We supply rural power companies with pole-top equipment, and they want a drop-out fuse cutout for 12 kV lines.
It hangs on the crossarm ahead of a transformer or branch line, protects it, and lets a line worker isolate it from the ground.

1. Volume: 20,000 a year.
2. Rating: 12 kV, 50 Hz, 100 A continuous, breaking 6.3 kA, with temperature rise to IEC 60282-2. Supply it with a 15 A link that can be renewed with hand tools.
3. Withstand to earth: 42 kV for a minute, 75 kV impulse. Across the open gap: 49 kV and 85 kV.
4. Creepage to earth: at least 300 mm.
5. When the link melts, the fuse tube must drop by itself and stay hanging. The open gap must be at least 180 mm, so that it shows from the ground.
6. Workers use an insulated stick with a finger up to 16 mm thick. It opens the cutout with a pull of 20 to 150 N, shuts it with a push of up to 200 N and poor aim, and lifts the tube out. The tube must not come off by accident.
7. The crossarm bracket has a horizontal flat with two vertical M10 bolts at 35 mm centres, in line away from the pole.
8. Each line ends in an M10 lug (10.5 mm hole) or bare conductor of 25 to 70 mm², and can pull 200 N away from the crossarm.
9. At most 550 mm over the terminals and 6 kg.
10. Twenty years outdoors in sun, rain and dirt, at -30 to +40 °C.
11. Works cost: at most 30 euros.
12. We have presses, lathes, mills, welding and moulding. Suppliers nearby cast, forge, mould plastics and ceramics, draw wire, wind laminates, and plate or galvanise.

# The design

**What the pole and the stick demand**

1. Three loads size the steelwork. A line pulls 200 N on one terminal while the other is slack. The stick pushes 200 N on the eye. The link's own tension holds the carrier together all its life.
2. The impulse level of 75 kV asks for about 120 mm of air to earth. Creepage of 300 mm needs more surface than that length gives, so the insulator needs sheds.

**One insulator, held by its middle**

3. One straight insulator carries a live contact at each end and an earthed band in the middle. Two post insulators on a steel base would also work. They need four end fittings, and a base bar of 350 x 50 x 5 mm adds 0.7 kg, so they lose on price and use up most of the mass margin.
4. The body is silicone on a 30 mm glass-epoxy rod, about 0.9 kg. I would want a porcelain trunk of at least 60 mm for a brittle body that takes closing blows. Over the same 290 mm that is 0.82 litre, or 2.0 kg before any shed. With 4.1 kg of other parts it passes 6 kg.
5. Each half has 127 mm of rubber between earthed sleeve and live fitting. Five sheds, alternately 95 and 79 mm across, bring the creepage to about 340 mm.
6. A steel sleeve is crimped on the rod under the band, so the band clamps steel between two shoulders and not rubber.
7. The strap is 40 x 6 mm S355, bent 18°, with two 12 mm holes at 35 mm. The bend leans the insulator forward. The tube stands another 19.5° off the insulator, so it leans 37.5° from vertical and falls by its own weight. The strap is packed on the tube's side; the band is slackened and turned half round for mounting.

**Letting go when the link melts**

8. The link's tension makes the carrier rigid. At the lower end a knee joins the tube to the hinged contact; at the upper end a lever holds its nose under a spring catch. When the link parts, both are free.
9. A separate flipper on the base could pull the burnt tail out. I use a torsion spring in the knee instead, which saves a pivoted part. The tail's screw is 47.4 mm from the knee, so a 30° fold draws the tail 47.4 x 0.524 = 25 mm. The sheath covers the sleeve by 12 mm, so the burnt end comes 13 mm clear.
10. The tube has a 13 mm bore in a gassing fibre liner, inside a 30 mm filament-wound tube 305 mm long. It is open at both ends, so the gas blows both ways.

**Hanging, and not falling off**

11. The lower contact has 15 mm trunnions in 15.6 mm seats. The slots into the seats are 12.3 mm wide. A flat leaves each trunnion 11.5 mm, and it lines up with the slot only near 120° of swing. At 122° two wings land on blocks welded in the cradle, and the stick can lift the carrier out.
12. An open hook would be cheaper, but a clumsy stick could unhook the tube halfway.

**Current past the steelwork**

13. A cast bronze hinge could carry the current through its trunnions. It would be a second large copper-alloy casting, and its contact would depend on a joint with 0.6 mm of play. The price aim decides for a 2.5 mm steel cradle and a separate copper leaf.
14. Each leaf runs unbroken from contact to line terminal. The upper is 30 x 1.2 mm (2.8 A/mm²) and the lower 30 x 1 mm (3.3 A/mm²). At the bolt and rivet holes this rises to 4.4 and 5.3 A/mm² over a short neck.
15. Copper relaxes, so a stainless strip backs each leaf. I estimate 29 N of contact force above and 27 N below.

**Shutting it with poor aim**

16. A 2 mm steel hood covers the upper contact. Its flared corners lead the nose in, and two ledges stop it, so a hard push does not overbend the leaf. The eye is 269 mm from the hinge in effect and the nose 296 mm, so 200 N gives about 180 N on the ledges.
17. The eye is 19 mm, for the 16 mm finger.

**Making 20,000 a year**

- Hood, cradle, plates, saddles, band halves, strap and collars: stamped steel, hot-dip galvanised. They need generous bends, except in the soft steel of the collars, with holes on flat metal. Welded pieces are joined before the zinc.
- Leaves and upper contact: stamped copper and brass, silver plated, with bends no tighter than the metal allows.
- Lower contact: investment-cast brass. It is the only casting, because arms, cam, wings and trunnions meet in one piece.
- End fittings and centre sleeve: turned steel, with bores that slide over the rod before crimping.
- Housings: silicone injected round the primed rod and the steel necks, with tapered sheds.
- Rod, tube, spacers and the link's wires, sleeves and sheath: cut from stock lengths. The liner is wound.
- Backing springs: stamped stainless strip. The knee spring is coiled from stainless wire.
- Conductor clamps: stamped brass, tinned.
- Pins and rivets: cold-headed stainless wire. One pin design serves as both knee pivot and stop.
- Bought: bolts, nuts, washers, the clinch nut and the link's thick seat washer.

**Putting it together**

1. Crimp the centre sleeve and fittings on the rod, then mould the housings.
2. Bolt leaf, backing spring and hood to the upper bracket; add the terminal.
3. Weld the stop blocks in the cradle, galvanise it and rivet it to the lower plate. Rivet on the backing spring and leaf; add the terminal.
4. Clamp both groups to the fittings with saddles, then fit the band with its strap.
5. Clamp the collars on the lined tube in a jig, with spacers and knee spring between their cheeks. Pin on the contacts.
6. Thread the link, pull its tails taut and screw them down. Hang the carrier and test the drop.

**Check against the brief**

- Volume: the processes suit 20,000 a year.
- 100 A and temperature rise: to be tested; I estimate 15 W of loss. The sprung contacts will probably run warmest.
- 6.3 kA breaking: to be tested.
- Link renewal: met, with two M6 hexagon screws.
- Withstand voltages: to be tested. The shortest air path to earth runs from the hood bolt's end over a shed rim, about 120 mm, with nothing to spare. If it flashes over, the insulator must grow; the length limit leaves 550 - 478 = 72 mm.
- Creepage: met, about 340 mm against 300 mm.
- Drop-out: to be tested. Open gap: met, about 217 mm from hood to cradle against 180 mm.
- Stick: the eye fits. The opening pull is to be tested; I estimate 30 to 70 N. Closing with at most 200 N and poor aim needs a trial too. The ledges see 90 N x 18 mm / 108 mm³ = 15 MPa each; the whole carrier under a closing blow is to be tested.
- Captive tube: met by the slots until near full swing, where it is meant to lift out. There only its weight keeps it in, so the jolt of the drop is to be tested.
- Crossarm bolts: met, with 12 mm holes at 35 mm for M10.
- Conductors: met. The 40 mm terminal bolt still takes a full nut over a 10.7 mm conductor (5 + 1.2 + 10.7 + 5 + 4.2 + 8.4 = 34.5 mm). The empty clamp closes to about 4 mm, so a thinner lug goes straight under the washer with the clamp left off.
- Terminal pull: to be tested. At the strap's inner hole, a horizontal pull on the lower terminal gives 200 N x 242 mm / 168 mm³ = 290 MPa against 355 MPa yield. The rod sees 16 MPa. The 4 mm band wall beside the strap's weld is the place I trust least; its stress must be worked out before release, and the wall thickened if it yields.
- Length: met, 478 mm of 550 mm. Mass: met, about 5.0 kg of 6 kg.
- Twenty years outdoors: to be tested, with weathering of housing, liner and zinc, and drops at -30 and +40 °C.
- Cost: not costed, so the 30 euros aren't shown; quotes for the parts are needed first. Stamped steel, one casting and the shared pin serve it.

Trade-offs, of which the grease and the clamp torque stay open:

- The contacts must be kept greased. Opening loads the link with an estimated 45 to 55 N greased but about 73 N dry. A link proved to 60 N covers greased contacts only, so the link must be proved above 73 N or the catch made lighter.
- With no flipper, debris that the gas leaves behind stays in the tube until re-fusing.
- The plates bridge a fitting flat only 12 mm wide, with bolts 36.5 mm off centre. The bracket yields at about 2 kN per bolt, so the clamp torque must be set low, at most about 0.2 x 2 kN x 10 mm = 4 Nm. Unless that proves to stay tight, the plate must be thicker or the flat wider.
- There is no lock; the worker takes the carrier away to secure an isolation.

design.py (build123d, millimetres) builds the pieces and their assembly, and ends with product, the parts list, where each made piece names the folder of its shop programs. Its other words: bodies: what moves as one, the first standing still; joins: how the copies of a body hold; joints: a tree, each at 0 in the pose drawn; after: joints that move first; holds_by: the pair that keeps a setting, or hand, or load; lifts_off: kept on by its weight, or free to be pulled out; lifted: off the floor for this move; stops: copies that meet at the end of a range; couples: gears, screws, belts and cables; followers: pushed along until they touch; springs: their two ends; cables: drawn only; order: each copy with the way it comes from, and how far; show: about six seconds of the product at work; stands: false if it is held, hung or bolted down; mounted: what a wall, door or bench holds; comes_out: pulls right out; tube: a soft hose that may be pinched shut; in_place: wound, tied or threaded where it sits; limbs: a latch, tab or flap that bends as part of its piece; yearly: how many are made in a year; spec: the ratings, loads, sizes and flows of such a product; turn: leaves its place by turning; tools: tool points with their payload; harnesses: wires and cables with their ends, holds and runs, cut to length. Part 1 of 2:

FILE: design.py
"""Outdoor drop-out fuse cutout, 12 kV, 100 A, on a silicone insulator. It lies on its side: -x is the top in service."""
from math import acos, asin, atan2, cos, degrees, hypot, radians, sin, tan
from build123d import *

# Insulator
SHED_D, SHEDS, SHED_FIRST, SHED_PITCH, SHED_ROOT, SHED_RIM = (95, 79), 5, 37.5, 22, 6, 2.8
TRUNK_D, RUBBER_L, BEAD_X, BEAD_R = 40, 290, 21, 2.5
FITTING_D, FITTING_L, FITTING_FLAT, FITTING_CHAMFER, CRIMP_SEAM = 39.8, 45, 19, 2, (22, 0.4, 1)
ROD_D, ROD_L, NECK_D, NECK_L, MOUTH_CHAMFER = 30, 356, 34, 8, 0.8
CRIMP = 0.2  # the dies close the fittings and the centre sleeve by this on diameter
WAIST_L, BAND_SEAT_D, BAND_SEAT_L, ZINC_ROOM = 36, 38, 33, 0.15  # the steel sleeve under the band
AXIS_Z = SHED_D[0] / 2
SOCKET_L = (ROD_L - RUBBER_L) / 2

# Steelwork on the insulator
HOLE_M8, HOLE_M10 = 9, 11
PLATE_T, CLAMP_X, CLAMP_Y, EAR_R, TIP_R = 5, 168, 36.5, 13, 19
PLATE_Z = AXIS_Z + FITTING_FLAT
PLATE_TOP = PLATE_Z + PLATE_T
UPPER_TERMINAL_X, LOWER_TERMINAL_X = -204, 238
TAB_W, TAB_R, TAB_END = 44, 7, 14
WINDOW_X, WINDOW = 213, (14, 33)
SADDLE_W, SADDLE_L, SADDLE_T, SADDLE_DROP, SADDLE_WRAP = 30, 99, 6, 11.5, 68  # shallow, to keep its holes off the bends
BAND_W, BAND_T, BAND_L, BAND_GAP, BAND_BOLT_Y, BAND_WRAP = 32, 4, 98, 6, 36, 100
BAND_R = (BAND_SEAT_D + ZINC_ROOM) / 2
STRAP_W, STRAP_T, STRAP_FOOT, STRAP_KNEE, STRAP_L, STRAP_ANGLE = 40, 6, 16, 36, 88, 18
STRAP_HOLE, STRAP_PITCH, STRAP_EDGE = 12, 35, 16
CLIP_L, CLIP_BACK, CLIP_T, CLIP_LEG, CLIP_SPLAY, CLIP_NOTCH = 28, 28, 5, 8.5, 45, (9, 35)  # takes conductors of 25 to 70 mm2, 6.4 to 10.7 across
CLIP_H = CLIP_T / 2 * (1 + cos(radians(CLIP_SPLAY))) + CLIP_LEG * sin(radians(CLIP_SPLAY))

# Fixed contacts
HOOD_AT, HOOD_TILT, HOOD_W, HOOD_T, HOOD_R, HOOD_FOOT, HOOD_TOP = (-150, 0, 106), 2, 52, 2, 3, -16, 127
HOOD_HEEL, FLARE_TIP = [(11, HOOD_FOOT, 4), (17, HOOD_FOOT + 9, 10)], (24, 28, 14)
CREASE, FLARE_ANGLE, LIP_L, LIP_ANGLE = ((37, 92), (7, HOOD_TOP)), 45, 13, 50
LEDGE_X, LEDGE_Z, LEDGE_H, LEDGE_L = 32, 89.3, 18, 18  # the closing stop under the nose
CRADLE_W, CRADLE_T, CRADLE_R, SEAT_D, SLOT_W, SLOT_TILT, SLOT_L = 48, 2.5, 4, 15.6, 12.3, 10, 26
CRADLE_BACK, CRADLE_FLOOR, CRADLE_SKIRT = ((-46, -53), (-72, 33)), (-40, 15), 8
HOOK, HOOK_REACH, HORN, SILL_L = [(31, 18, 23), (-17, 24, 2), (-17.5, 13, 3)], 10, (-49, 31, 5), 38
BLOCK_W, BLOCK_T, BLOCK_AT = 10, 3.5, (18.5, -8)  # the opening stops
LEAF_W, LEAF_T, LOWER_LEAF_T, LEAF_R = 30, 1.2, 1, 4.5
BACKING_T, LOWER_BACKING_T, BACKING_R = 1, 0.6, 5
CATCH_SLOPE, CATCH_L, LEAD_SLOPE, LEAD_L = 65, 5, 124, 26  # flanks of the upper leaf
POST_X, PAD_ENDS, CURL_L, CURL_ANGLE = 183, (8, -10), 7, 45  # the lower leaf
CRADLE_RIVET_X, LEAF_RIVET_X, RIVET_PITCH, RIVET_D, RIVET_HOLE, RIVET_HEAD, RIVET_SINK = 167, 193, 15, 5, 5.5, 9, 2

# Fuse carrier
TRUNNION_AT, TRUNNION_D, TRUNNION_FLAT, TRUNNION_SPAN, RELEASE = (186, 0, 138), 15, 4, 53, 120
TOGGLE_L, TOGGLE_TILT, ARM_R, ARM_T, BARREL_R, BARREL_W = 37.5, 24.5, 7.5, 4, 10, 42
CAM_REACH, CAM_ROOT, CAM_R, CAM_TILT, PAD_SLOPE, BOSS_H = 30, 6.5, 5, 54, 16, 1
WING_L, WING_TIP, WING_T = 23, 4, 5
STOP_AT = (-15, -2.5)
PIN_D, PIN_PLAY, PIN_HEAD_D, PIN_HEAD_H = 5, 0.3, 8.5, 2
TUBE_D, TUBE_L, TUBE_TILT, TUBE_END = 30, 305, 19.5, 46
LINER_D, BORE, GLUE_GAP, SPACER_D, SPACER_BORE, EAR_SPACER_L = 20, 13, 0.2, 11, 5.4, 5
COLLAR_W, COLLAR_T, COLLAR_R, COLLAR_PITCH, CHEEK_GAP, COLLAR_BOLT_Z = 36, 2, 1, 235, 8, -25
COLLAR_WRAP = 100  # each side is wrapped in one stroke and runs out in short flats
EYE_TOP, EYE_AT, EYE_D, LUG_TOP = 46, (3.5, 31), 19, 26
KNEE_AT, LATCH_AT, LATCH_TILT = (0, -46), (-11, -61), 10
TONGUE_X, TONGUE_W, TONGUE_T, TONGUE_R, FINGER_END, FINGER_Z, LINK_SCREW_Z, LATCH_EAR = -10.5, 17, 3, 3, -0.4, 42, 27, (25, 21)
NOSE_AT, NOSE_CURL, NOSE_R = (-21, -25.5), 175, TONGUE_R + TONGUE_T
LINK_SEAT_D, LINK_SEAT_T, CUP_D, CUP_T, CUP_DEPTH, CLINCH_HOLE = 17, 3, 21, 1.2, 1.5, 8.75
CHEEK_W = CHEEK_GAP + 2 * COLLAR_T
FORK_GAP = CHEEK_W + 1.2
PIN_GRIP, LATCH_GRIP = FORK_GAP + 2 * ARM_T, TONGUE_W + 2 * NOSE_R
SPRING_WIRE, SPRING_R, SPRING_PITCH, SPRING_TURNS = 2, 7.5, 2.1, 2
SLEEVE_D, SLEEVE_L, CRIMP_L, WIRE_CRIMP_D, TAIL_CRIMP_D = 4, 21, 8, 3.7, 3.5
TAIL_D, TAIL_SOLID_D, TAIL_FLAT = 2.1, 1.8, 1  # 2.5 mm2 of strand: loose, crimped solid, and under its washer
ELEMENT_D, STRAIN_D, WIRE_OFFSET, ELEMENT_GAP, SHEATH_D, SHEATH_L = 0.4, 0.6, 0.3, 30, 7, 54  # a 15 A link: it melts from about 34 A
UPPER_TIE = [((-3, -5, 28), (-1, -0.4, -1.2)), ((-21, -17, 3), (-0.5, 0, -1)), ((-31, -8, -32), (0, 0.4, -1))]
TIE_END = [((-22, -3, 17), (-1, 0, -0.8)), ((-32, -3, -2), (-0.2, 0, -1)), ((-37, -3, -24), (-0.3, 0, -1))]
LOWER_TIE = [((-19, -5, 20), (0.6, -1, -1)), ((0, -18, -1), (1, 0, -1)), ((28, -13, -30), (1, 0.2, -1))]
SWING, CLEAR, KICK, FOLD, TRIP = 122, 50, 3, 30, 28  # degrees: fully open, clear of the hood, off the ledge; the knee, the upper contact
DRAW, SNATCH = 18, 25  # how far the upper and the lower tail are pulled out

# Frames: insulator, hood bolt, trunnions, the cam's pad, collars on the tube's axis, upper contact's pin, middle of the link
AXIS = Pos(0, 0, AXIS_Z)
HOOD = Pos(HOOD_AT) * Rot(0, HOOD_TILT, 0)
SLOT = Pos(TRUNNION_AT) * Rot(0, SLOT_TILT, 0)
CAM = Pos(TRUNNION_AT) * Rot(0, CAM_TILT, 0)
PAD = CAM * Pos(0, 0, CAM_R - CAM_REACH) * Rot(0, -PAD_SLOPE, 0) * Pos(0, 0, -CAM_R - LOWER_LEAF_T / 2)
TOGGLE = Pos(TRUNNION_AT) * Rot(0, TOGGLE_TILT, 0)
KNEE = TOGGLE * Pos(-TOGGLE_L, 0, 0) * Rot(0, TUBE_TILT - TOGGLE_TILT, 0)
LOWER = KNEE * Pos(0, 0, -KNEE_AT[1])
UPPER = LOWER * Pos(-COLLAR_PITCH, 0, 0)
LATCH = UPPER * Pos(LATCH_AT[0], 0, LATCH_AT[1]) * Rot(0, LATCH_TILT - TUBE_TILT, 0)
TUBE = LOWER * Pos(TUBE_END - TUBE_L / 2, 0, 0)
LINK = TUBE * Pos(0, 0, (SHEATH_D - BORE) / 2)  # its tails draw it against the bore
ON_FLOOR = (Align.CENTER, Align.CENTER, Align.MIN)


def at(frame, x=0, z=0, y=0):
    return (frame * Pos(x, y, z)).position


def way(frame, x=0, z=0, y=0):
    return at(frame, x, z, y) - at(frame)


def xz(frame, x=0, z=0):
    return at(frame, x, z).X, at(frame, x, z).Z


def polar(start, length, angle):
    return start[0] + length * cos(radians(angle)), start[1] + length * sin(radians(angle))


def rounded(*corners):
    """A polygon; a third number on a corner is its radius."""
    with BuildSketch() as sketch:
        Polygon(*[c[:2] for c in corners], align=None)
        for x, y, radius in (c for c in corners if len(c) == 3):
            fillet(sketch.vertices().sort_by_distance((x, y, 0))[0], radius)
    return sketch.sketch


def strip(points, radii, t, shift=0):
    """The edge view of bent strip, from a line and its bend radii; shift moves it to the line's left."""
    with BuildLine() as path:
        FilletPolyline(*points, radius=radii)
    with BuildSketch() as sketch:
        for edge in path.wire().order_edges():
            left, right = [[edge @ u + (edge % u).rotate(Axis.Z, 90) * (shift + s * t / 2) for u in (0, 0.5, 1)] for s in (1, -1)]
            with BuildLine():
                for side in (left, right):
                    Line(side[0], side[2]) if edge.geom_type == GeomType.LINE else ThreePointArc(*side)
                Line(left[0], right[0])
                Line(left[2], right[2])
            make_face()
    return sketch.sketch


def channel(width, height, t, r):
    """A U section, its back on the x axis."""
    y = (width - t) / 2
    return strip([(-y, height), (-y, t / 2), (y, t / 2), (y, height)], r + t / 2, t)


def omega(seat_r, wrap, drop, length, t):
    """The section of a pipe clip: a seat about the origin, and two ears that lie drop above it."""
    apex, z = (seat_r + t / 2) / cos(radians(wrap / 2)), drop + t / 2
    y = (apex - z) / tan(radians(wrap / 2))
    return strip([(-length / 2, z), (-y, z), (0, apex), (y, z), (length / 2, z)], [1.5 * t, seat_r + t / 2, 1.5 * t], t)


def flange(start, end, normal, angle, t, r, outline):
    """A flap bent toward normal from the edge start-end of a sheet's face; its outline has x along that edge."""
    edge = Vector(end) - Vector(start)
    with BuildPart() as part:
        with BuildSketch(Plane.XZ):
            Rectangle(edge.length, t, align=(Align.MIN, Align.MAX))
        revolve(axis=Axis((0, 0, r), (1, 0, 0)), revolution_arc=angle)
        with BuildSketch(Pos(0, 0, r) * Rot(angle, 0, 0) * Pos(0, 0, -r)):
            add(rounded((0, 0), (edge.length, 0), *outline))
        extrude(amount=-t)
    return Plane(start, x_dir=edge, z_dir=normal) * part.part


def round_ends(part, line, radius):
    """Rounds the four corners of a strip."""
    for x, z in (line[0], line[-1]):
        end = min(part.faces(), key=lambda face: (face.center() - Vector(x, 0, z)).length)
        fillet(end.edges().sort_by(SortBy.LENGTH)[:2], radius)


def lobe(r0, centre, r1):
    """A circle about the origin and a smaller one, joined by their tangents."""
    way, spread = degrees(atan2(centre[1], centre[0])), degrees(acos((r0 - r1) / hypot(*centre)))
    with BuildSketch() as sketch:
        with BuildLine():
            big, small = CenterArc((0, 0), r0, way + spread, 360 - 2 * spread), CenterArc(centre, r1, way - spread, 2 * spread)
            Line(big @ 1, small @ 0)
            Line(small @ 1, big @ 0)
        make_face()
    return sketch.sketch


def round_stock(d, length, bore=0):
    with BuildPart() as part:
        with BuildSketch(Plane.YZ):
            Circle(d / 2)
            if bore:
                Circle(bore / 2, mode=Mode.SUBTRACT)
        extrude(amount=length / 2, both=True)
    return part.part


def make_core_rod():
    return round_stock(ROD_D, ROD_L)


def make_housing():
    """Moulded on the rod and over the necks of centre sleeve and fitting, which seals the rod in."""
    with BuildPart() as part:
        with BuildSketch() as half:
            Rectangle(RUBBER_L / 2, TRUNK_D / 2, align=Align.MIN)
            for i in range(SHEDS):
                x, rim = SHED_FIRST + i * SHED_PITCH, SHED_D[i % 2] / 2
                add(rounded((x - SHED_ROOT / 2, TRUNK_D / 2), (x + SHED_ROOT / 2, TRUNK_D / 2),
                            (x + SHED_RIM / 2, rim, 1.3), (x - SHED_RIM / 2, rim, 1.3)))
            fillet([v for v in half.vertices() if abs(v.Y - TRUNK_D / 2) < 0.01 and 1 < v.X < RUBBER_L / 2 - 1], 2)
            with Locations((BEAD_X, TRUNK_D / 2)):
                Circle(BEAD_R)
            Rectangle(WAIST_L, 2 * TRUNK_D, mode=Mode.SUBTRACT)
            Rectangle(RUBBER_L, ROD_D, mode=Mode.SUBTRACT)
            with Locations((WAIST_L / 2, 0), (RUBBER_L / 2, 0)):
                Rectangle(2 * NECK_L, NECK_D, mode=Mode.SUBTRACT)
        revolve(axis=Axis.X)
    return part.part


def end_fitting(slack):
    bore, neck, outside = [(d + slack) / 2 for d in (ROD_D, NECK_D, FITTING_D)]
    with BuildPart() as part:
        with BuildSketch() as profile:
            Polygon((-NECK_L, bore), (SOCKET_L, bore), (SOCKET_L, 0), (FITTING_L, 0), (FITTING_L, outside),
                    (0, outside), (0, neck), (-NECK_L, neck), align=None)
            chamfer(profile.vertices().sort_by_distance((FITTING_L, outside, 0))[0], FITTING_CHAMFER)
            chamfer(profile.vertices().sort_by_distance((-NECK_L, bore, 0))[0], MOUTH_CHAMFER)
        revolve(axis=Axis.X)
        with Locations((0, 0, FITTING_FLAT + slack / 2)):  # the flat keeps the plate from turning
            Box(3 * FITTING_L, FITTING_D, FITTING_D, align=ON_FLOOR, mode=Mode.SUBTRACT)
    return part.part


def make_end_fitting():
    """As crimped: the dies leave a seam along each side."""
    length, height, width = CRIMP_SEAM
    with BuildPart() as part:
        add(end_fitting(0))
        with Locations((length / 2, 0, 0)), GridLocations(0, FITTING_D, 1, 2):
            Box(length, 2 * height, width)
    return part.part


def centre_sleeve(slack):
    with BuildPart() as part:
        with BuildSketch() as profile:
            for length, d, mode in ((WAIST_L, FITTING_D, Mode.ADD), (BAND_SEAT_L, FITTING_D, Mode.SUBTRACT), (BAND_SEAT_L, BAND_SEAT_D, Mode.ADD),
                                    (WAIST_L + 2 * NECK_L, NECK_D, Mode.ADD), (ROD_L, ROD_D, Mode.SUBTRACT)):
                Rectangle(length, (d + slack) / 2, align=(Align.CENTER, Align.MIN), mode=mode)
            chamfer(profile.vertices().sort_by_distance((WAIST_L, 0, 0))[0], MOUTH_CHAMFER)
        revolve(axis=Axis.X)
    return part.part


def make_centre_sleeve():  # crimped on the rod: the band clamps steel, between two shoulders
    return centre_sleeve(0)


def make_saddle():
    with BuildPart() as part:
        with BuildSketch(Plane.YZ):
            add(omega(FITTING_D / 2, SADDLE_WRAP, SADDLE_DROP, SADDLE_L, SADDLE_T))
        extrude(amount=SADDLE_W / 2, both=True)
        with BuildSketch():
            RectangleRounded(SADDLE_W, SADDLE_L, 5)
            with GridLocations(0, 2 * CLAMP_Y, 1, 2):
                RectangleRounded(HOLE_M10, HOLE_M10, 1, mode=Mode.SUBTRACT)
        extrude(amount=FITTING_D, mode=Mode.INTERSECT)
    return part.part


def make_band_half():
    with BuildPart() as part:
        with BuildSketch(Plane.YZ):
            add(omega(BAND_R, BAND_WRAP, BAND_GAP / 2, BAND_L + 2, BAND_T))
        extrude(amount=BAND_W / 2, both=True)
        with BuildSketch():
            SlotOverall(BAND_L, 1.5 * BAND_W, rotation=90)
            with GridLocations(0, 2 * BAND_BOLT_Y, 1, 2):
                RectangleRounded(HOLE_M8, HOLE_M8, 1, mode=Mode.SUBTRACT)
        extrude(amount=TRUNK_D, mode=Mode.INTERSECT)
    return part.part


STRAP_END = Pos(0, 0, STRAP_KNEE) * Rot(0, STRAP_ANGLE, 0) * Pos(0, 0, STRAP_L)


def make_mounting_strap():
    """Its bend tilts the insulator forward in service, so that the tube falls by its weight."""
    with BuildPart() as part:
        with BuildSketch(Plane.XZ):
            add(strip([(0, STRAP_FOOT), (0, STRAP_KNEE), xz(STRAP_END)], 3 * STRAP_T, STRAP_T))
        extrude(amount=STRAP_W / 2, both=True)
        fillet(part.faces().sort_by(Axis.Z)[-1].edges().sort_by(SortBy.LENGTH)[:2], 4)
        Cylinder(BAND_R + BAND_T, BAND_W, rotation=(0, 90, 0), mode=Mode.SUBTRACT)
        with Locations(*[STRAP_END * Pos(0, 0, -STRAP_EDGE - i * STRAP_PITCH) * Rot(0, 90, 0) for i in (0, 1)]):
            Hole(STRAP_HOLE / 2)
    return part.part


def plate_outline(terminal_x):
    """Two ears for the clamp bolts, tapering to the terminal."""
    way = 1 if terminal_x > 0 else -1
    back, tip, ear = way * (CLAMP_X - EAR_R), terminal_x + way * (TIP_R - 1), CLAMP_Y + EAR_R
    slope = (ear - TIP_R) / (abs(terminal_x) - CLAMP_X + 6)
    wide, narrow = ear + EAR_R * (slope + hypot(1, slope) - 1), TIP_R - 9 * slope
    with BuildSketch() as sketch:
        add(rounded((back, -way * wide, EAR_R), (tip, -way * narrow, EAR_R), (tip, way * narrow, EAR_R), (back, way * wide, EAR_R)))
        with Locations((way * CLAMP_X, -CLAMP_Y), (way * CLAMP_X, CLAMP_Y), (terminal_x, 0)):
            Circle(HOLE_M10 / 2, mode=Mode.SUBTRACT)
    return sketch.sketch


TAB_X = HOOD_T + BACKING_T + LEAF_T  # hood, backing spring and leaf are stacked on the bracket's tab


def tab_corner(x, z):
    """Where the line up the tab, x from the hood's back, meets the level z."""
    return HOOD_AT[0] + x / cos(radians(HOOD_TILT)) + (z - HOOD_AT[2]) * tan(radians(HOOD_TILT)), z


def make_upper_bracket():
    x, z = TAB_X + PLATE_T / 2, PLATE_Z + PLATE_T / 2
    with BuildPart() as part:
        with BuildSketch(Plane.XZ):
            add(strip([(EAR_R - CLAMP_X, z), tab_corner(x, z), xz(HOOD, x, TAB_END)], TAB_R + PLATE_T / 2, PLATE_T))
        extrude(amount=TAB_W / 2, both=True)
        fillet(part.faces().sort_by(Axis.Z)[-1].edges().sort_by(SortBy.LENGTH)[:2], 4)
        with Locations(HOOD * Rot(0, 90, 0)):
            Hole(HOLE_M10 / 2)
        with BuildSketch(Plane.XY.offset(PLATE_Z)):
            add(plate_outline(UPPER_TERMINAL_X))
        extrude(amount=PLATE_T)
    return part.part


def rivets(z, *rows):
    return [Pos(x, side * RIVET_PITCH / 2, z) for x in rows for side in (-1, 1)]


def make_lower_plate():
    with BuildPart() as part:
        with BuildSketch():
            add(plate_outline(LOWER_TERMINAL_X))
            with Locations((WINDOW_X, 0)):
                RectangleRounded(*WINDOW, 2.5, mode=Mode.SUBTRACT)
        extrude(amount=PLATE_T)
        with Locations(*[p * Rot(180, 0, 0) for p in rivets(0, CRADLE_RIVET_X, LEAF_RIVET_X)]):
            CounterSinkHole(RIVET_HOLE / 2, RIVET_HEAD / 2, counter_sink_angle=90)
    return part.part


def make_hood():
    """Sheds rain from the upper contact; its flared corners lead the nose in, and two ledges stop it."""
    (x0, z0), (x1, z1) = CREASE
    inside, relief = HOOD_W / 2 - HOOD_T, LEDGE_X - HOOD_T
    web = inside - HOOD_R
    ledge = [(LEDGE_X, LEDGE_Z - LEDGE_H), (LEDGE_X, LEDGE_Z), (relief, LEDGE_Z, 1), (relief, z0, 1)]  # a relief for its bend
    with BuildPart() as part:
        with BuildSketch():
            add(channel(HOOD_W, x0 + 1, HOOD_T, HOOD_R), rotation=-90)
        extrude(amount=HOOD_TOP, both=True)
        with BuildSketch(Plane.XZ):
            add(rounded((0, HOOD_FOOT), *HOOD_HEEL, *ledge, *CREASE, (0, HOOD_TOP)))
        extrude(amount=HOOD_W, both=True, mode=Mode.INTERSECT)
        flare = add(flange((x0, HOOD_W / 2, z0), (x1, HOOD_W / 2, z1), (0, 1, 0), FLARE_ANGLE, HOOD_T, HOOD_R, [FLARE_TIP]))
        mirror(flare, Plane.XZ)
        tab = add(flange((LEDGE_X, inside, LEDGE_Z), (LEDGE_X, inside, LEDGE_Z - LEDGE_H), (0, -1, 0), 90, HOOD_T, HOOD_R,
                         [(LEDGE_H / 2, LEDGE_L, 2), (0, LEDGE_L, 1)]))
        mirror(tab, Plane.XZ)
        add(flange((HOOD_T, -web, HOOD_TOP), (HOOD_T, web, HOOD_TOP), (1, 0, 0), LIP_ANGLE, HOOD_T, HOOD_R,
                   [(2 * web, LIP_L, 3), (0, LIP_L, 3)]))
        with Locations(Rot(0, 90, 0)):
            Hole(HOLE_M10 / 2)
    return part.part


# The upper leaf: along the bracket, up its tab, out to the catch that holds the nose on the hood's ledges, and on to the lead-in
TOUCH = polar(NOSE_AT, NOSE_R + LEAF_T / 2, CATCH_SLOPE + 90)
NOTCH, CREST = polar(TOUCH, -CATCH_L, CATCH_SLOPE), polar(TOUCH, CATCH_L, CATCH_SLOPE)
UPPER_LEAF = [(UPPER_TERMINAL_X - CLIP_L / 2, PLATE_TOP + LEAF_T / 2), tab_corner(TAB_X - LEAF_T / 2, PLATE_TOP + LEAF_T / 2),
              xz(HOOD, TAB_X - LEAF_T / 2, TAB_END + 3), xz(LATCH, *NOTCH), xz(LATCH, *CREST), xz(LATCH, *polar(CREST, LEAD_L, LEAD_SLOPE))]
# The lower leaf: under the plate, up through its window, over the cradle's floor, up to a pad that urges the cam open, and a lead-in
UNDER_Z, FLOOR_Z = PLATE_Z - LOWER_LEAF_T / 2, PLATE_TOP + CRADLE_T + LOWER_BACKING_T + LOWER_LEAF_T / 2
LOWER_LEAF = [(LOWER_TERMINAL_X + CLIP_L / 2, UNDER_Z), (WINDOW_X + 2, UNDER_Z), (WINDOW_X - 2, FLOOR_Z), (POST_X, FLOOR_Z),
              *[xz(PAD, x) for x in PAD_ENDS], xz(PAD, *polar((PAD_ENDS[1], 0), -CURL_L, CURL_ANGLE))]  # inside the cradle
LEAF_BEND, BACKED_BEND = LEAF_R + LEAF_T / 2, BACKING_R + BACKING_T + LEAF_T / 2


def make_upper_leaf():
    with BuildPart() as part:
        with BuildSketch(Plane.XZ):
            add(strip(UPPER_LEAF, [TAB_R - LEAF_T / 2, BACKED_BEND] + 2 * [LEAF_BEND], LEAF_T))
        extrude(amount=LEAF_W / 2, both=True)
        round_ends(part, UPPER_LEAF, 6)
        with Locations(Pos(UPPER_TERMINAL_X, 0, PLATE_TOP), HOOD * Rot(0, 90, 0)):
            Hole(HOLE_M10 / 2)
    return part.part


def make_upper_backing_spring():
    root, knee = Vector(UPPER_LEAF[2]), Vector(UPPER_LEAF[3])
    line = [xz(HOOD, TAB_X - LEAF_T / 2, -TAB_END), UPPER_LEAF[2], tuple(root + (knee - root) * 0.95)[:2]]
    with BuildPart() as part:
        with BuildSketch(Plane.XZ):
            add(strip(line, BACKED_BEND, BACKING_T, (LEAF_T + BACKING_T) / 2))
        extrude(amount=LEAF_W / 2, both=True)
        round_ends(part, line, 3)
        with Locations(HOOD * Rot(0, 90, 0)):
            Hole(HOLE_M10 / 2)
    return part.part


def make_lower_leaf():
    with BuildPart() as part:
        with BuildSketch(Plane.XZ):
            add(strip(LOWER_LEAF, 2 * [LEAF_BEND] + 2 * [BACKED_BEND] + [LEAF_BEND], LOWER_LEAF_T))
        extrude(amount=LEAF_W / 2, both=True)
        round_ends(part, LOWER_LEAF, 3)
        with Locations((LOWER_TERMINAL_X, 0, PLATE_Z)):
            Hole(HOLE_M10 / 2)
        with Locations(*rivets(FLOOR_Z, LEAF_RIVET_X)):
            Hole(RIVET_HOLE / 2, PLATE_T)
    return part.part


def make_lower_backing_spring():
    line = [(LEAF_RIVET_X + 8, FLOOR_Z), *LOWER_LEAF[3:5], xz(PAD, -3)]
    with BuildPart() as part:
        with BuildSketch(Plane.XZ):
            add(strip(line, BACKED_BEND, LOWER_BACKING_T, (LOWER_LEAF_T + LOWER_BACKING_T) / 2))
        extrude(amount=LEAF_W / 2, both=True)
        round_ends(part, line, 3)
        with Locations(*rivets(FLOOR_Z, LEAF_RIVET_X)):
            Hole(RIVET_HOLE / 2, PLATE_T)
    return part.part


def make_cradle():
    """About the trunnions' axis. The slots are narrower than the seats: the trunnions pass only by their flats."""
    floor, inside = PLATE_TOP - TRUNNION_AT[2], CRADLE_W / 2 - CRADLE_T
    (x0, z0), (x1, z1) = CRADLE_BACK
    left, right = CRADLE_FLOOR
    slot, sill, back = Rot(0, SLOT_TILT, 0), -SEAT_D / 2, inside - CRADLE_R - 0.25
    with BuildPart() as part:
        with BuildSketch(Plane.YZ):
            with Locations((0, floor)):
                add(channel(CRADLE_W, z1 - floor + 1, CRADLE_T, CRADLE_R))
        extrude(amount=-x1 + 1, both=True)
        with BuildSketch(Plane.XZ):
            add(rounded((left, floor), (right, floor), (right, floor + CRADLE_SKIRT, 5), *HOOK, (*xz(slot, -HOOK_REACH, sill + SLOT_W), 2),
                        xz(slot, 0, sill + SLOT_W), xz(slot, 0, sill), (*xz(slot, -SILL_L, sill), 3), HORN,
                        (x1, z1), (x0, z0), (left, floor + CRADLE_SKIRT, 2)))
            Circle(SEAT_D / 2, mode=Mode.SUBTRACT)
        extrude(amount=CRADLE_W, both=True, mode=Mode.INTERSECT)
        wall = add(flange((x0, inside, z0), (x1, inside, z1), (0, -1, 0), 90, CRADLE_T, CRADLE_R,
                          [(hypot(x1 - x0, z1 - z0), back, 2), (0, back, 2)]))
        mirror(wall, Plane.XZ)
        with Locations(*rivets(floor, CRADLE_RIVET_X - TRUNNION_AT[0], LEAF_RIVET_X - TRUNNION_AT[0])):
            Hole(RIVET_HOLE / 2, PLATE_T)
    return part.part


def make_stop_block():  # its top is parallel to the slot, so the fall can't throw the trunnions out
    with BuildPart() as part:
        with BuildSketch(Plane.XZ):
            RectangleRounded(BLOCK_W, BLOCK_W, 1.5)
        extrude(amount=BLOCK_T / 2, both=True)
    return part.part


def make_conductor_clamp():
    """The conductor is hooked round the bolt, on the leaf; the four feet keep it in, and land only when the clamp is empty."""
    half = [(CLIP_BACK / 2, CLIP_T / 2), polar((CLIP_BACK / 2, CLIP_T / 2), CLIP_LEG, CLIP_SPLAY)]
    with BuildPart() as part:
        with BuildSketch(Plane.YZ):
            add(strip([(-y, z) for y, z in half[::-1]] + half, 1.5 * CLIP_T, CLIP_T))
        extrude(amount=CLIP_L / 2, both=True)
        with BuildSketch():
            Circle(HOLE_M10 / 2)
            with GridLocations(0, 2 * CLIP_BACK, 1, 2):
                RectangleRounded(*CLIP_NOTCH, 2)
        extrude(amount=CLIP_H, mode=Mode.SUBTRACT)
    return part.part


def make_fuse_tube():
    return round_stock(TUBE_D, TUBE_L, LINER_D)


def make_arc_liner():  # its mouths are eased for the tails
    with BuildPart() as part:
        add(round_stock(LINER_D - 2 * GLUE_GAP, TUBE_L, BORE))
        chamfer(part.edges().filter_by(GeomType.CIRCLE).sort_by(SortBy.RADIUS)[:2], MOUTH_CHAMFER)
    return part.part


def collar(top, cheek, holes):
    """One strip, folded at the top and wrapped round the tube; a bolt across the open slit draws it tight."""
    side, wrap, tight = COLLAR_W / 2, (TUBE_D + COLLAR_T) / 2, COLLAR_R + COLLAR_T / 2
    apex, slope = wrap / cos(radians(COLLAR_WRAP / 2)), tan(radians(COLLAR_WRAP / 2))
    slit = (CHEEK_GAP + COLLAR_T) / 2
    half = [(slit, -3 * TUBE_D), (slit, (slit - apex) / slope), (apex, 0), (slit, (apex - slit) / slope), (slit, top - COLLAR_T / 2)]
    radii = [tight, wrap, tight, tight]
    with BuildPart() as part:
        with BuildSketch(Plane.YZ):
            add(strip(half + [(-y, z) for y, z in half[::-1]], radii + radii[::-1], COLLAR_T))
        extrude(amount=COLLAR_W, both=True)
        with BuildSketch(Plane.XZ):
            add(rounded((side, top + 1), (-side, top + 1), *cheek))
            for centre, d in [((0, COLLAR_BOLT_Z), HOLE_M8), *holes]:
                with Locations(centre):
                    Circle(d / 2, mode=Mode.SUBTRACT)
        extrude(amount=TUBE_D, both=True, mode=Mode.INTERSECT)
    return part.part


def make_upper_collar():
    side, (x, z) = COLLAR_W / 2, LATCH_AT
    heel = (x - 1, z - 14.5, 2)  # stops the tripped contact
    return collar(EYE_TOP, [(-side, z - 2, 7), heel, (side, -23, 5)], [(EYE_AT, EYE_D), (LATCH_AT, PIN_D + PIN_PLAY)])


def make_lower_collar():
    side, (x, z) = COLLAR_W / 2, xz(KNEE.inverse() * TOGGLE, *STOP_AT)

    def jaw(fold, out, aside, radius):
        angle = degrees(atan2(z, x)) - fold
        return *polar(polar(KNEE_AT, hypot(x, z) + out, angle), aside * PIN_D / 2, angle + 90), radius

    # two jaws meet the stop pin, with the knee folded and straight
    jaws = [jaw(FOLD, 1, -4, 4), jaw(FOLD, 3, -1, 1), jaw(FOLD, -4, -1, 1.5), jaw(0, -4, 1, 1.5), jaw(0, 3.5, 1, 1), jaw(0, 3, 4.5, 3)]
    cheek = [(-side, -20, 5), (-6, KNEE_AT[1] - ARM_R, 7), *jaws, (side, KNEE_AT[1] + 11, 3)]
    return collar(LUG_TOP, cheek, [(KNEE_AT, PIN_D + PIN_PLAY)])


def make_collar_spacer():  # on the pivot, where it keeps the cheeks apart and carries the spring
    return round_stock(SPACER_D, CHEEK_GAP, SPACER_BORE)


def make_ear_spacer():  # centres the upper contact on its collar
    return round_stock(SPACER_D, EAR_SPACER_L, SPACER_BORE)


def make_upper_contact():
    """The link holds its finger on the collar, and so its curled nose behind the leaf's catch."""
    back, bend, (ear_l, ear_reach) = TONGUE_X + TONGUE_T / 2, TONGUE_R + TONGUE_T / 2, LATCH_EAR
    sole, run = NOSE_AT[1] - bend, bend * tan(radians(NOSE_CURL / 2))
    toe = (NOSE_AT[0] - run, sole)
    with BuildPart() as part:
        with BuildSketch(Plane.XZ):
            add(strip([polar(toe, run + 0.1, 180 - NOSE_CURL), toe, (TONGUE_X, sole), (TONGUE_X, FINGER_Z), (FINGER_END, FINGER_Z)], bend, TONGUE_T))
        extrude(amount=TONGUE_W / 2, both=True)
        ear = add(flange((back, TONGUE_W / 2, ARM_R), (back, TONGUE_W / 2, ARM_R - ear_l), (1, 0, 0), 90, TONGUE_T, TONGUE_R,
                         [(ear_l, 2, 2), (0, ear_reach, ARM_R)]))
        mirror(ear, Plane.XZ)
        with Locations(Rot(90, 0, 0)):
            Hole(PIN_D / 2 + 0.05)
        with Locations(Pos(TONGUE_X, 0, LINK_SCREW_Z) * Rot(0, 90, 0)):
            Hole(CLINCH_HOLE / 2)
    return part.part


WING_TURN = TOGGLE_TILT + SWING - SLOT_TILT  # at full swing the wings lie flat on the stop blocks


def lower_contact_casting():
    """The toggle: two arms to the knee, a barrel with the cam and the link's seat, two wings, and two flatted trunnions."""
    cam, stop = polar((0, 0), CAM_REACH - CAM_R, TOGGLE_TILT - CAM_TILT - 90), BLOCK_AT[1] + BLOCK_W / 2
    with BuildPart() as part:
        with BuildSketch(Plane.XZ):
            add(lobe(BARREL_R, (-TOGGLE_L, 0), ARM_R))
        extrude(amount=PIN_GRIP / 2, both=True)
        Box(4 * TOGGLE_L, FORK_GAP, 4 * BARREL_R, mode=Mode.SUBTRACT)
        with BuildSketch(Plane.XZ):
            add(lobe(CAM_ROOT, cam, CAM_R))
        extrude(amount=FORK_GAP / 2, both=True)
        with BuildSketch(Plane.XZ):
            Circle(BARREL_R)
        extrude(amount=BARREL_W / 2, both=True)
        with BuildSketch(Plane.XZ.offset(-BARREL_W / 2), Plane.XZ.offset(BARREL_W / 2 - WING_T)):
            add(rounded((0, stop), (WING_L, stop, 1), (WING_L, WING_TIP, 3), (0, BARREL_R)), rotation=WING_TURN)
        extrude(amount=WING_T)
        with Locations(Rot(0, 90 + CAM_TILT - TOGGLE_TILT, 0)):
            Cylinder(LINK_SEAT_D / 2, BARREL_R + BOSS_H, align=ON_FLOOR)
        with BuildSketch(Plane.XZ):
            Circle(TRUNNION_D / 2)
            with PolarLocations(TRUNNION_FLAT + TRUNNION_D / 2, 1, 90 + RELEASE + TOGGLE_TILT - SLOT_TILT):
                Rectangle(TRUNNION_D, TRUNNION_D, mode=Mode.SUBTRACT)
        extrude(amount=TRUNNION_SPAN / 2, both=True)
        fillet([e for e in part.edges(Select.LAST) if abs(abs(e.center().Y) - BARREL_W / 2) < 0.01], 0.5)
    return part.part


def make_lower_contact():
    with BuildPart() as part:
        add(lower_contact_casting())
        with Locations(Rot(0, 90 + CAM_TILT - TOGGLE_TILT, 0)):
            Hole(3)  # M6, for the link screw
        with Locations(*[Pos(x, 0, z) * Rot(90, 0, 0) for x, z in ((-TOGGLE_L, 0), STOP_AT)]):
            Hole(PIN_D / 2 + 0.05)
    return part.part


def staked_pin(grip):
    """A headed pin; its near end is spread by a cross punch."""
    with BuildPart() as part:
        Cylinder(PIN_HEAD_D / 2, grip + 2 * PIN_HEAD_H)
        fillet(part.edges().filter_by(GeomType.CIRCLE), 0.7 * PIN_HEAD_H)
        Cylinder(PIN_D, grip, mode=Mode.SUBTRACT)
        Cylinder(PIN_D / 2, grip)
        with BuildSketch(Plane.XY.offset(grip / 2 + PIN_HEAD_H)):
            Rectangle(PIN_D, PIN_D / 5)
            Rectangle(PIN_D / 5, PIN_D)
        extrude(amount=-PIN_D / 8, mode=Mode.SUBTRACT)
    return part.part


def make_pivot_pin():
    return staked_pin(PIN_GRIP)


def make_latch_pin():
    return staked_pin(LATCH_GRIP)


def rivet(grip):  # countersunk, so that the plate lies on the fitting
    with BuildPart() as part:
        with BuildSketch(Plane.XZ):
            add(rounded((0, 0), (RIVET_HEAD / 2, 0), (RIVET_D / 2, RIVET_SINK), (RIVET_D / 2, grip), (RIVET_HEAD / 2, grip),
                        (RIVET_HEAD / 2, grip + 2.5, 1.5), (0, grip + 2.5)))
        revolve(axis=Axis.Z)
    return part.part


def make_cradle_rivet():
    return rivet(PLATE_T + CRADLE_T)


def make_leaf_rivet():
    return rivet(PLATE_T + CRADLE_T + LOWER_BACKING_T + LOWER_LEAF_T)


def spring_leg(x, z, reach):
    """Angle and length of a leg that leaves the coil on one side and bears on the other side of a pin at x, z."""
    return degrees(atan2(z, x) + asin(reach / hypot(x, z))), hypot(x, z) + 1


STOP_LEG = spring_leg(*xz(KNEE.inverse() * TOGGLE, *STOP_AT), SPRING_R + (PIN_D + SPRING_WIRE) / 2)
BOLT_LEG = spring_leg(0, COLLAR_BOLT_Z - KNEE_AT[1], -SPRING_R - (8 + SPRING_WIRE) / 2)  # on the M8 collar bolt
SPRING_WRAP = 360 * SPRING_TURNS + 180 + STOP_LEG[0] - BOLT_LEG[0]
SPRING_W = SPRING_PITCH * SPRING_WRAP / 360
SPRING = KNEE * Rot(90, 0, 0)
SPRING_ROOTS = [Vector(*polar((0, 0), SPRING_R, leg[0] + s * 90), -s * SPRING_W / 2) for leg, s in ((BOLT_LEG, 1), (STOP_LEG, -1))]
SPRING_TIPS = [root + polar((0, 0), leg[1], leg[0]) for root, leg in zip(SPRING_ROOTS, (BOLT_LEG, STOP_LEG))]


def make_toggle_spring():  # folds the knee and snatches the burnt tail outward
    with BuildPart() as part:
        coil = Edge.make_helix(SPRING_PITCH, SPRING_W, SPRING_R, (0, 0, -SPRING_W / 2)).rotate(Axis.Z, BOLT_LEG[0] + 90)
        with BuildSketch(Plane(coil @ 0, z_dir=coil % 0)):
            Circle(SPRING_WIRE / 2)
        sweep(path=coil, is_frenet=True)
        for end, root, tip in zip(part.faces().filter_by(GeomType.PLANE).sort_by(Axis.Z), SPRING_ROOTS, SPRING_TIPS):
            extrude(end, (tip - root).length, (tip - root).normalized())
    return part.part


def make_link_sleeve():  # drilled from both ends, and crimped a tenth past solid on the two wires and on a tail
    back = SLEEVE_L - CRIMP_L
    with BuildPart() as part:
        with BuildSketch():
            Polygon((0, 0), (back, 0), (back, TAIL_SOLID_D / 2), (SLEEVE_L, TAIL_SOLID_D / 2), (SLEEVE_L, TAIL_CRIMP_D / 2), (back, TAIL_CRIMP_D / 2),
                    (back - 0.5, SLEEVE_D / 2), (CRIMP_L + 0.5, SLEEVE_D / 2), (CRIMP_L, WIRE_CRIMP_D / 2), (0, WIRE_CRIMP_D / 2), align=None)
        revolve(axis=Axis.X)
        for z, d in ((WIRE_OFFSET, ELEMENT_D), (-WIRE_OFFSET, STRAIN_D)):
            with Locations(Pos(0, 0, z) * Rot(0, 90, 0)):
                Hole(d / 2, CRIMP_L)
    return part.part


def make_fuse_element():
    return round_stock(ELEMENT_D, ELEMENT_GAP + 2 * CRIMP_L)


def make_strain_wire():
    return round_stock(STRAIN_D, ELEMENT_GAP + 2 * CRIMP_L)


def make_link_sheath():  # short enough for the knee to draw the burnt end clear of it
    return round_stock(SHEATH_D, SHEATH_L, SLEEVE_D + 2 * GLUE_GAP)


# Bought fasteners, by thread: across flats, head, nut, washer's bore, outside and thickness, spring washer's thickness
FASTENERS = {6: (10, 4, 5.2, 6.4, 12, 1.6, 1.6), 8: (13, 5.3, 6.8, 8.4, 16, 1.6, 2), 10: (16, 6.4, 8.4, 10.5, 20, 2, 2.2)}
SPRING_WASHER_D = {6: 11.8, 8: 14.8, 10: 18.1}  # DIN 127


def hexagon(flats, height):
    with BuildPart() as part:
        Cylinder(0.58 * flats, height, align=ON_FLOOR)
        chamfer(part.edges().filter_by(GeomType.CIRCLE), 0.07 * flats)
        with BuildSketch():
            RegularPolygon(flats / 2, 6, major_radius=False)
        extrude(amount=height, mode=Mode.INTERSECT)
    return part.part


def make_bolt(d, length):
    with BuildPart() as part:
        add(hexagon(*FASTENERS[d][:2]))
        with BuildSketch():
            Circle(d / 2)
        extrude(amount=-length)
    return part.part


def make_coach_bolt(d, length):  # ISO 8678; the square neck keeps it from turning
    with BuildPart() as part:
        with BuildSketch(Plane.XZ):
            with BuildLine():
                Polyline((0, d / 2), (0, -length), (d / 2, -length), (d / 2, 0), (d + 1, 0), (d + 1, 0.8))
                TangentArc((0, d / 2), (d + 1, 0.8), tangent=(1, 0))
            make_face()
        revolve(axis=Axis.Z)
        with BuildSketch():
            RectangleRounded(d + 0.2, d + 0.2, 1)
        extrude(amount=-0.35 * d)
    return part.part


def make_nut(d):
    with BuildPart() as part:
        add(hexagon(FASTENERS[d][0], FASTENERS[d][2]))
        Hole(d / 2)
    return part.part


def make_washer(d):
    bore, outside, t = FASTENERS[d][3:6]
    with BuildPart() as part:
        Cylinder(outside / 2, t, align=ON_FLOOR)
        Hole(bore / 2)
    return part.part


def make_spring_washer(d):
    with BuildPart() as part:
        with BuildSketch():
            Circle(SPRING_WASHER_D[d] / 2)
            Circle(d / 2 + 0.1, mode=Mode.SUBTRACT)
            Rectangle(d, 1, align=(Align.MAX, Align.CENTER), mode=Mode.SUBTRACT)
        extrude(amount=FASTENERS[d][6])
    return part.part


def make_link_washer():  # its cupped rim keeps the tail's strands in
    bore, flat, rim = FASTENERS[6][3] / 2, LINK_SEAT_D / 2, CUP_D / 2
    with BuildPart() as part:
        with BuildSketch(Plane.XZ):
            add(strip([(bore, CUP_T / 2), (flat, CUP_T / 2), (rim - CUP_T / 3, CUP_T / 2 - CUP_DEPTH)], CUP_T, CUP_T))
        revolve(axis=Axis.Z)
    return part.part


def make_link_seat():  # DIN 7349; it stands the upper tail off, which lengthens its arm about the pin
    with BuildPart() as part:
        Cylinder(LINK_SEAT_D / 2, LINK_SEAT_T, align=ON_FLOOR)
        chamfer(part.edges().filter_by(GeomType.CIRCLE), 0.5)
        Hole(FASTENERS[6][3] / 2)
    return part.part


def make_clinch_nut():
    with BuildPart() as part:
        Cylinder(5.5, 4, align=ON_FLOOR)
        Cylinder(CLINCH_HOLE / 2, 1.8)
        Hole(3)
    return part.part

# Faces that washers and nuts are stacked on, z along the bolt
FLIP, ACROSS = Rot(180, 0, 0), Rot(90, 0, 0)
CLAMP_BOLTS = [(x, y) for x in (-CLAMP_X, CLAMP_X) for y in (-CLAMP_Y, CLAMP_Y)]
TERMINALS = [Pos(UPPER_TERMINAL_X, 0, PLATE_TOP + CLIP_H), Pos(LOWER_TERMINAL_X, 0, PLATE_Z - CLIP_H) * FLIP]
SEATS_M10 = [Pos(x, y, PLATE_TOP) for x, y in CLAMP_BOLTS] + TERMINALS + [HOOD * Pos(TAB_X + PLATE_T, 0, 0) * Rot(0, 90, 30)]
BAND_SEATS = [AXIS * Pos(0, y, BAND_GAP / 2 + BAND_T) for y in (-BAND_BOLT_Y, BAND_BOLT_Y)]
COLLAR_BOLTS = [frame * Pos(0, -CHEEK_W / 2, COLLAR_BOLT_Z) * ACROSS for frame in (UPPER, LOWER)]
SEATS_M8 = [p * Pos(0, 0, FASTENERS[8][5]) for p in BAND_SEATS] + [p * Pos(0, 0, -CHEEK_W) * FLIP for p in COLLAR_BOLTS]
# Each tail is squeezed to TAIL_FLAT between its seat and washer
LINK_SEATS = [LATCH * Pos(TONGUE_X - TONGUE_T / 2 - LINK_SEAT_T, 0, LINK_SCREW_Z) * Rot(0, -90, 30), CAM * Pos(BARREL_R + BOSS_H, 0, 0) * Rot(0, 90, 30)]
LINK_END = ELEMENT_GAP / 2 + SLEEVE_L

if __name__ == "__main__":
    assembly = Compound(children=[
        AXIS * make_core_rod(),  # Core rod-1
        AXIS * make_centre_sleeve(),  # Centre sleeve-1
        *[AXIS * Rot(0, 0, a) * make_housing() for a in (180, 0)],  # Housing
        *[AXIS * Rot(0, 0, a) * Pos(RUBBER_L / 2, 0, 0) * make_end_fitting() for a in (180, 0)],  # End fitting
        *[AXIS * Pos(x, 0, 0) * FLIP * make_saddle() for x in (-CLAMP_X, CLAMP_X)],  # Saddle
        *[AXIS * Rot(a, 0, 0) * make_band_half() for a in (0, 180)],  # Band half
        AXIS * make_mounting_strap(),  # Mounting strap-1
        Pos() * make_upper_bracket(),  # Upper bracket-1
        Pos() * make_upper_leaf(),  # Upper leaf-1
        Pos() * make_upper_backing_spring(),  # Upper backing spring-1
        HOOD * make_hood(),  # Hood-1
        Pos(0, 0, PLATE_Z) * make_lower_plate(),  # Lower plate-1
        Pos(TRUNNION_AT) * make_cradle(),  # Cradle-1
        *[SLOT * Pos(BLOCK_AT[0], side * (CRADLE_W / 2 - CRADLE_T - BLOCK_T / 2), BLOCK_AT[1]) * make_stop_block() for side in (-1, 1)],  # Stop block
        Pos() * make_lower_leaf(),  # Lower leaf-1
        Pos() * make_lower_backing_spring(),  # Lower backing spring-1
        *[p * make_cradle_rivet() for p in rivets(PLATE_Z, CRADLE_RIVET_X)],  # Cradle rivet
        *[p * make_leaf_rivet() for p in rivets(PLATE_Z, LEAF_RIVET_X)],  # Leaf rivet
        *[p * FLIP * make_conductor_clamp() for p in TERMINALS],  # Conductor clamp
        TUBE * make_fuse_tube(),  # Fuse tube-1
        TUBE * make_arc_liner(),  # Arc liner-1
        UPPER * make_upper_collar(),  # Upper collar-1
        LOWER * make_lower_collar(),  # Lower collar-1
        *[p * Rot(0, 0, 90) * make_collar_spacer() for p in (LATCH, KNEE)],  # Collar spacer
        *[LATCH * Pos(0, side * ((TONGUE_W - EAR_SPACER_L) / 2 + TONGUE_R), 0) * Rot(0, 0, 90) * make_ear_spacer() for side in (-1, 1)],  # Ear spacer
        LATCH * make_upper_contact(),  # Upper contact-1
        TOGGLE * make_lower_contact(),  # Lower contact-1
        LATCH * ACROSS * make_latch_pin(),  # Latch pin-1
        KNEE * ACROSS * make_pivot_pin(),  # Pivot pin-1
        TOGGLE * Pos(STOP_AT[0], 0, STOP_AT[1]) * ACROSS * make_pivot_pin(),  # Stop pin-1
        SPRING * make_toggle_spring(),  # Toggle spring-1
        *[LINK * Rot(0, 0, a) * Pos(ELEMENT_GAP / 2, 0, 0) * make_link_sleeve() for a in (180, 0)],  # Link sleeve
        LINK * Pos(0, 0, WIRE_OFFSET) * make_fuse_element(),  # Fuse element-1
        LINK * Pos(0, 0, -WIRE_OFFSET) * make_strain_wire(),  # Strain wire-1
        LINK * make_link_sheath(),  # Link sheath-1
        *[Pos(x, y, AXIS_Z - SADDLE_DROP - SADDLE_T) * FLIP * make_coach_bolt(10, 60) for x, y in CLAMP_BOLTS],  # Clamp bolt
        *[p * Pos(0, 0, -CLIP_H - PLATE_T) * FLIP * make_bolt(10, 40) for p in TERMINALS],  # Terminal bolt
        HOOD * Rot(0, -90, 0) * make_bolt(10, 25),  # Hood bolt-1
        *[p * make_washer(10) for p in SEATS_M10],  # Washer M10
        *[p * Pos(0, 0, FASTENERS[10][5]) * make_spring_washer(10) for p in SEATS_M10],  # Spring washer M10
        *[p * Pos(0, 0, sum(FASTENERS[10][5:])) * make_nut(10) for p in SEATS_M10],  # Nut M10
        *[p * Pos(0, 0, -BAND_GAP - 2 * BAND_T) * FLIP * make_coach_bolt(8, 30) for p in BAND_SEATS],  # Band bolt
        *[p * make_bolt(8, 25) for p in COLLAR_BOLTS],  # Collar bolt
        *[p * make_washer(8) for p in BAND_SEATS],  # Washer M8
        *[p * make_spring_washer(8) for p in SEATS_M8],  # Spring washer M8
        *[p * Pos(0, 0, FASTENERS[8][6]) * make_nut(8) for p in SEATS_M8],  # Nut M8
        LATCH * Pos(TONGUE_X + TONGUE_T / 2, 0, LINK_SCREW_Z) * Rot(0, 90, 0) * make_clinch_nut(),  # Clinch nut-1
        LINK_SEATS[0] * Pos(0, 0, -LINK_SEAT_T) * make_link_seat(),  # Link seat-1
        *[p * Pos(0, 0, TAIL_FLAT) * make_link_washer() for p in LINK_SEATS],  # Link washer
        *[p * Pos(0, 0, TAIL_FLAT + CUP_T) * make_spring_washer(6) for p in LINK_SEATS],  # Spring washer M6
        *[p * Pos(0, 0, TAIL_FLAT + CUP_T + FASTENERS[6][6]) * make_bolt(6, 20) for p in LINK_SEATS],  # Link screw
    ])


def made(material, finish, *names, **more):
    return {name: {"folder": name.lower().replace(" ", "_"), "material": material, "finish": finish, **more} for name in names}


def coach_bolt(d, pitch, length):
    return {"bought": f"coach bolt ISO 8678 M{d}x{length}, small head, galvanised", "material": "steel", "finish": ZINC,
            "threads": [{"male": True, "d": d, "pitch": pitch, "from": [0, 0, -0.6 * d], "to": [0, 0, -length]}]}


def put(names, direction, travel=60):
    return {"put": names.split(", "), "from": direction, "travel": travel}


def nut_steps(size, numbers, direction, kinds=("Washer", "Spring washer", "Nut")):
    return [put(", ".join(f"{kind} {size}-{n}" for n in numbers), direction, 25) for kind in kinds]


def tail_end(n, frame):
    return at(LINK_SEATS[n - 1]) + way(frame, 0, CUP_D / 2)


def tail(name, n, side, contact, frame, length):
    """A stranded tail of the 15 A link, from its sleeve out of the tube's mouth and under the link screw's washer."""
    mouth = side * TUBE_L / 2
    return {"name": name, "after": f"Link screw-{n}",
            "ends": {"sleeve": {"on": f"Link sleeve-{n}", "by": "lead", "at": at(LINK, side * LINK_END), "out": way(LINK, side)},
                     "screw": {"on": contact, "by": "screw", "at": tail_end(n, frame), "out": way(frame, 0, 1)}},
            "runs": [["sleeve", length, at(TUBE, mouth - side * 12, -3), at(TUBE, mouth + side * 2, -5), at(TUBE, mouth + side * 6, -15), "screw"]],
            "cables": [{"kind": "1x2.5 flex bare tinned copper strand", "d": TAIL_D, "from": "sleeve", "to": "screw", "cores": [["LINE", "1", "1", "grey", 15]]}]}


ZINC, SILVER = "zinc steel", "silver"
UP, DOWN, LEFT, RIGHT, NEAR, FAR = (0, 0, 1), (0, 0, -1), (-1, 0, 0), (1, 0, 0), (0, -1, 0), (0, 1, 0)
ALONG = way(LINK, 1)
product = {
    "name": "Outdoor drop-out fuse cutout, 12 kV 100 A, with a 15 A link",
    "yearly": 20000,
    "pieces": {
        **made("pultruded GRP", "#c9cfa8 plastic", "Core rod"),
        **made("silicone HTV", "#9c2f26 rubber", "Housing"),
        **made("mild steel S235", ZINC, "End fitting", "Centre sleeve", set=True),
        **made("mild steel S235", ZINC, "Saddle", "Band half", "Upper bracket", "Stop block"),
        **made("structural steel S355", ZINC, "Mounting strap", "Lower plate", "Hood", "Cradle"),
        **made("steel DC01", ZINC, "Upper collar", "Lower collar"),
        **made("copper ETP", SILVER, "Upper leaf", "Lower leaf"),  # half hard; their backing springs press them on with about 28 N
        **made("stainless spring steel 301", "stainless steel", "Lower backing spring", flexible=True),
        **made("stainless spring steel 301", "stainless steel", "Upper backing spring", "Toggle spring", "Strain wire"),
        **made("stainless steel 304", "stainless steel", "Cradle rivet", "Leaf rivet", "Latch pin", set=True),
        **made("stainless steel 304", "stainless steel", "Pivot pin", "Stop pin", set=True, folder="pivot_pin"),
        **made("brass C260", "tin", "Conductor clamp"),
        **made("brass C260", SILVER, "Upper contact"),
        **made("brass CC754S", SILVER, "Lower contact"),
        **made("filament-wound GRP", "#9b9b9d paint", "Fuse tube"),
        **made("insulation winding", "#8a8580 plastic", "Arc liner"),  # gassing vulcanised fibre
        **made("phenolic laminate", "#8a5a34 plastic", "Link sheath"),
        **made("copper ETP", "nickel", "Link sleeve", set=True),
        **made("fine silver", SILVER, "Fuse element"),
        **made("stainless steel 304", "stainless steel", "Collar spacer", "Ear spacer"),
        "Clamp bolt": coach_bolt(10, 1.5, 60), "Band bolt": coach_bolt(8, 1.25, 30),
        **{name: {"bought": f"{size} hot-dip galvanised", "finish": ZINC} for name, size in (
            ("Terminal bolt", "ISO4017 M10x40"), ("Hood bolt", "ISO4017 M10x25"), ("Collar bolt", "ISO4017 M8x25"),
            ("Washer M8", "ISO7089 M8"), ("Washer M10", "ISO7089 M10"), ("Nut M8", "ISO4032 M8"), ("Nut M10", "ISO4032 M10"))},
        **{f"Spring washer M{d}": {"bought": f"split spring washer DIN 127 M{d}, galvanised", "material": "spring steel", "finish": ZINC} for d in (8, 10)},
        **{name: {"bought": f"{size} A2", "material": "stainless steel 304", "finish": "stainless steel"} for name, size in (
            ("Link screw", "ISO4017 M6x20"), ("Link washer", f"cup washer M6 x {CUP_D}"), ("Spring washer M6", "split spring washer DIN 127 M6"))},
        "Clinch nut": {"bought": "CLINCH M6", "material": "stainless steel 303", "finish": "stainless steel"},
        "Link seat": {"bought": "thick washer DIN 7349 M6, tinned brass", "material": "brass", "finish": "tin"}},
    "bodies": {
        "insulator": [],
        "band": ["Mounting strap-1", *[f"{name}-{n}" for name in ("Band half", "Band bolt", "Washer M8", "Spring washer M8", "Nut M8") for n in (1, 2)]],
        "toggle": ["Lower contact-1", "Pivot pin-1", "Stop pin-1", "Link washer-2", "Spring washer M6-2", "Link screw-2"],
        "tube": ["Fuse tube-1", "Arc liner-1", "Upper collar-1", "Lower collar-1", "Collar bolt-1", "Collar bolt-2", "Toggle spring-1",
                 "Collar spacer-1", "Collar spacer-2", "Spring washer M8-3", "Spring washer M8-4", "Nut M8-3", "Nut M8-4"],
        "link top": ["Link sleeve-1", "Fuse element-1", "Strain wire-1", "Link sheath-1"],
        "link bottom": ["Link sleeve-2"],
        "latch": ["Upper contact-1", "Latch pin-1", "Ear spacer-1", "Ear spacer-2", "Clinch nut-1", "Link seat-1", "Link washer-1",
                  "Spring washer M6-1", "Link screw-1"]},
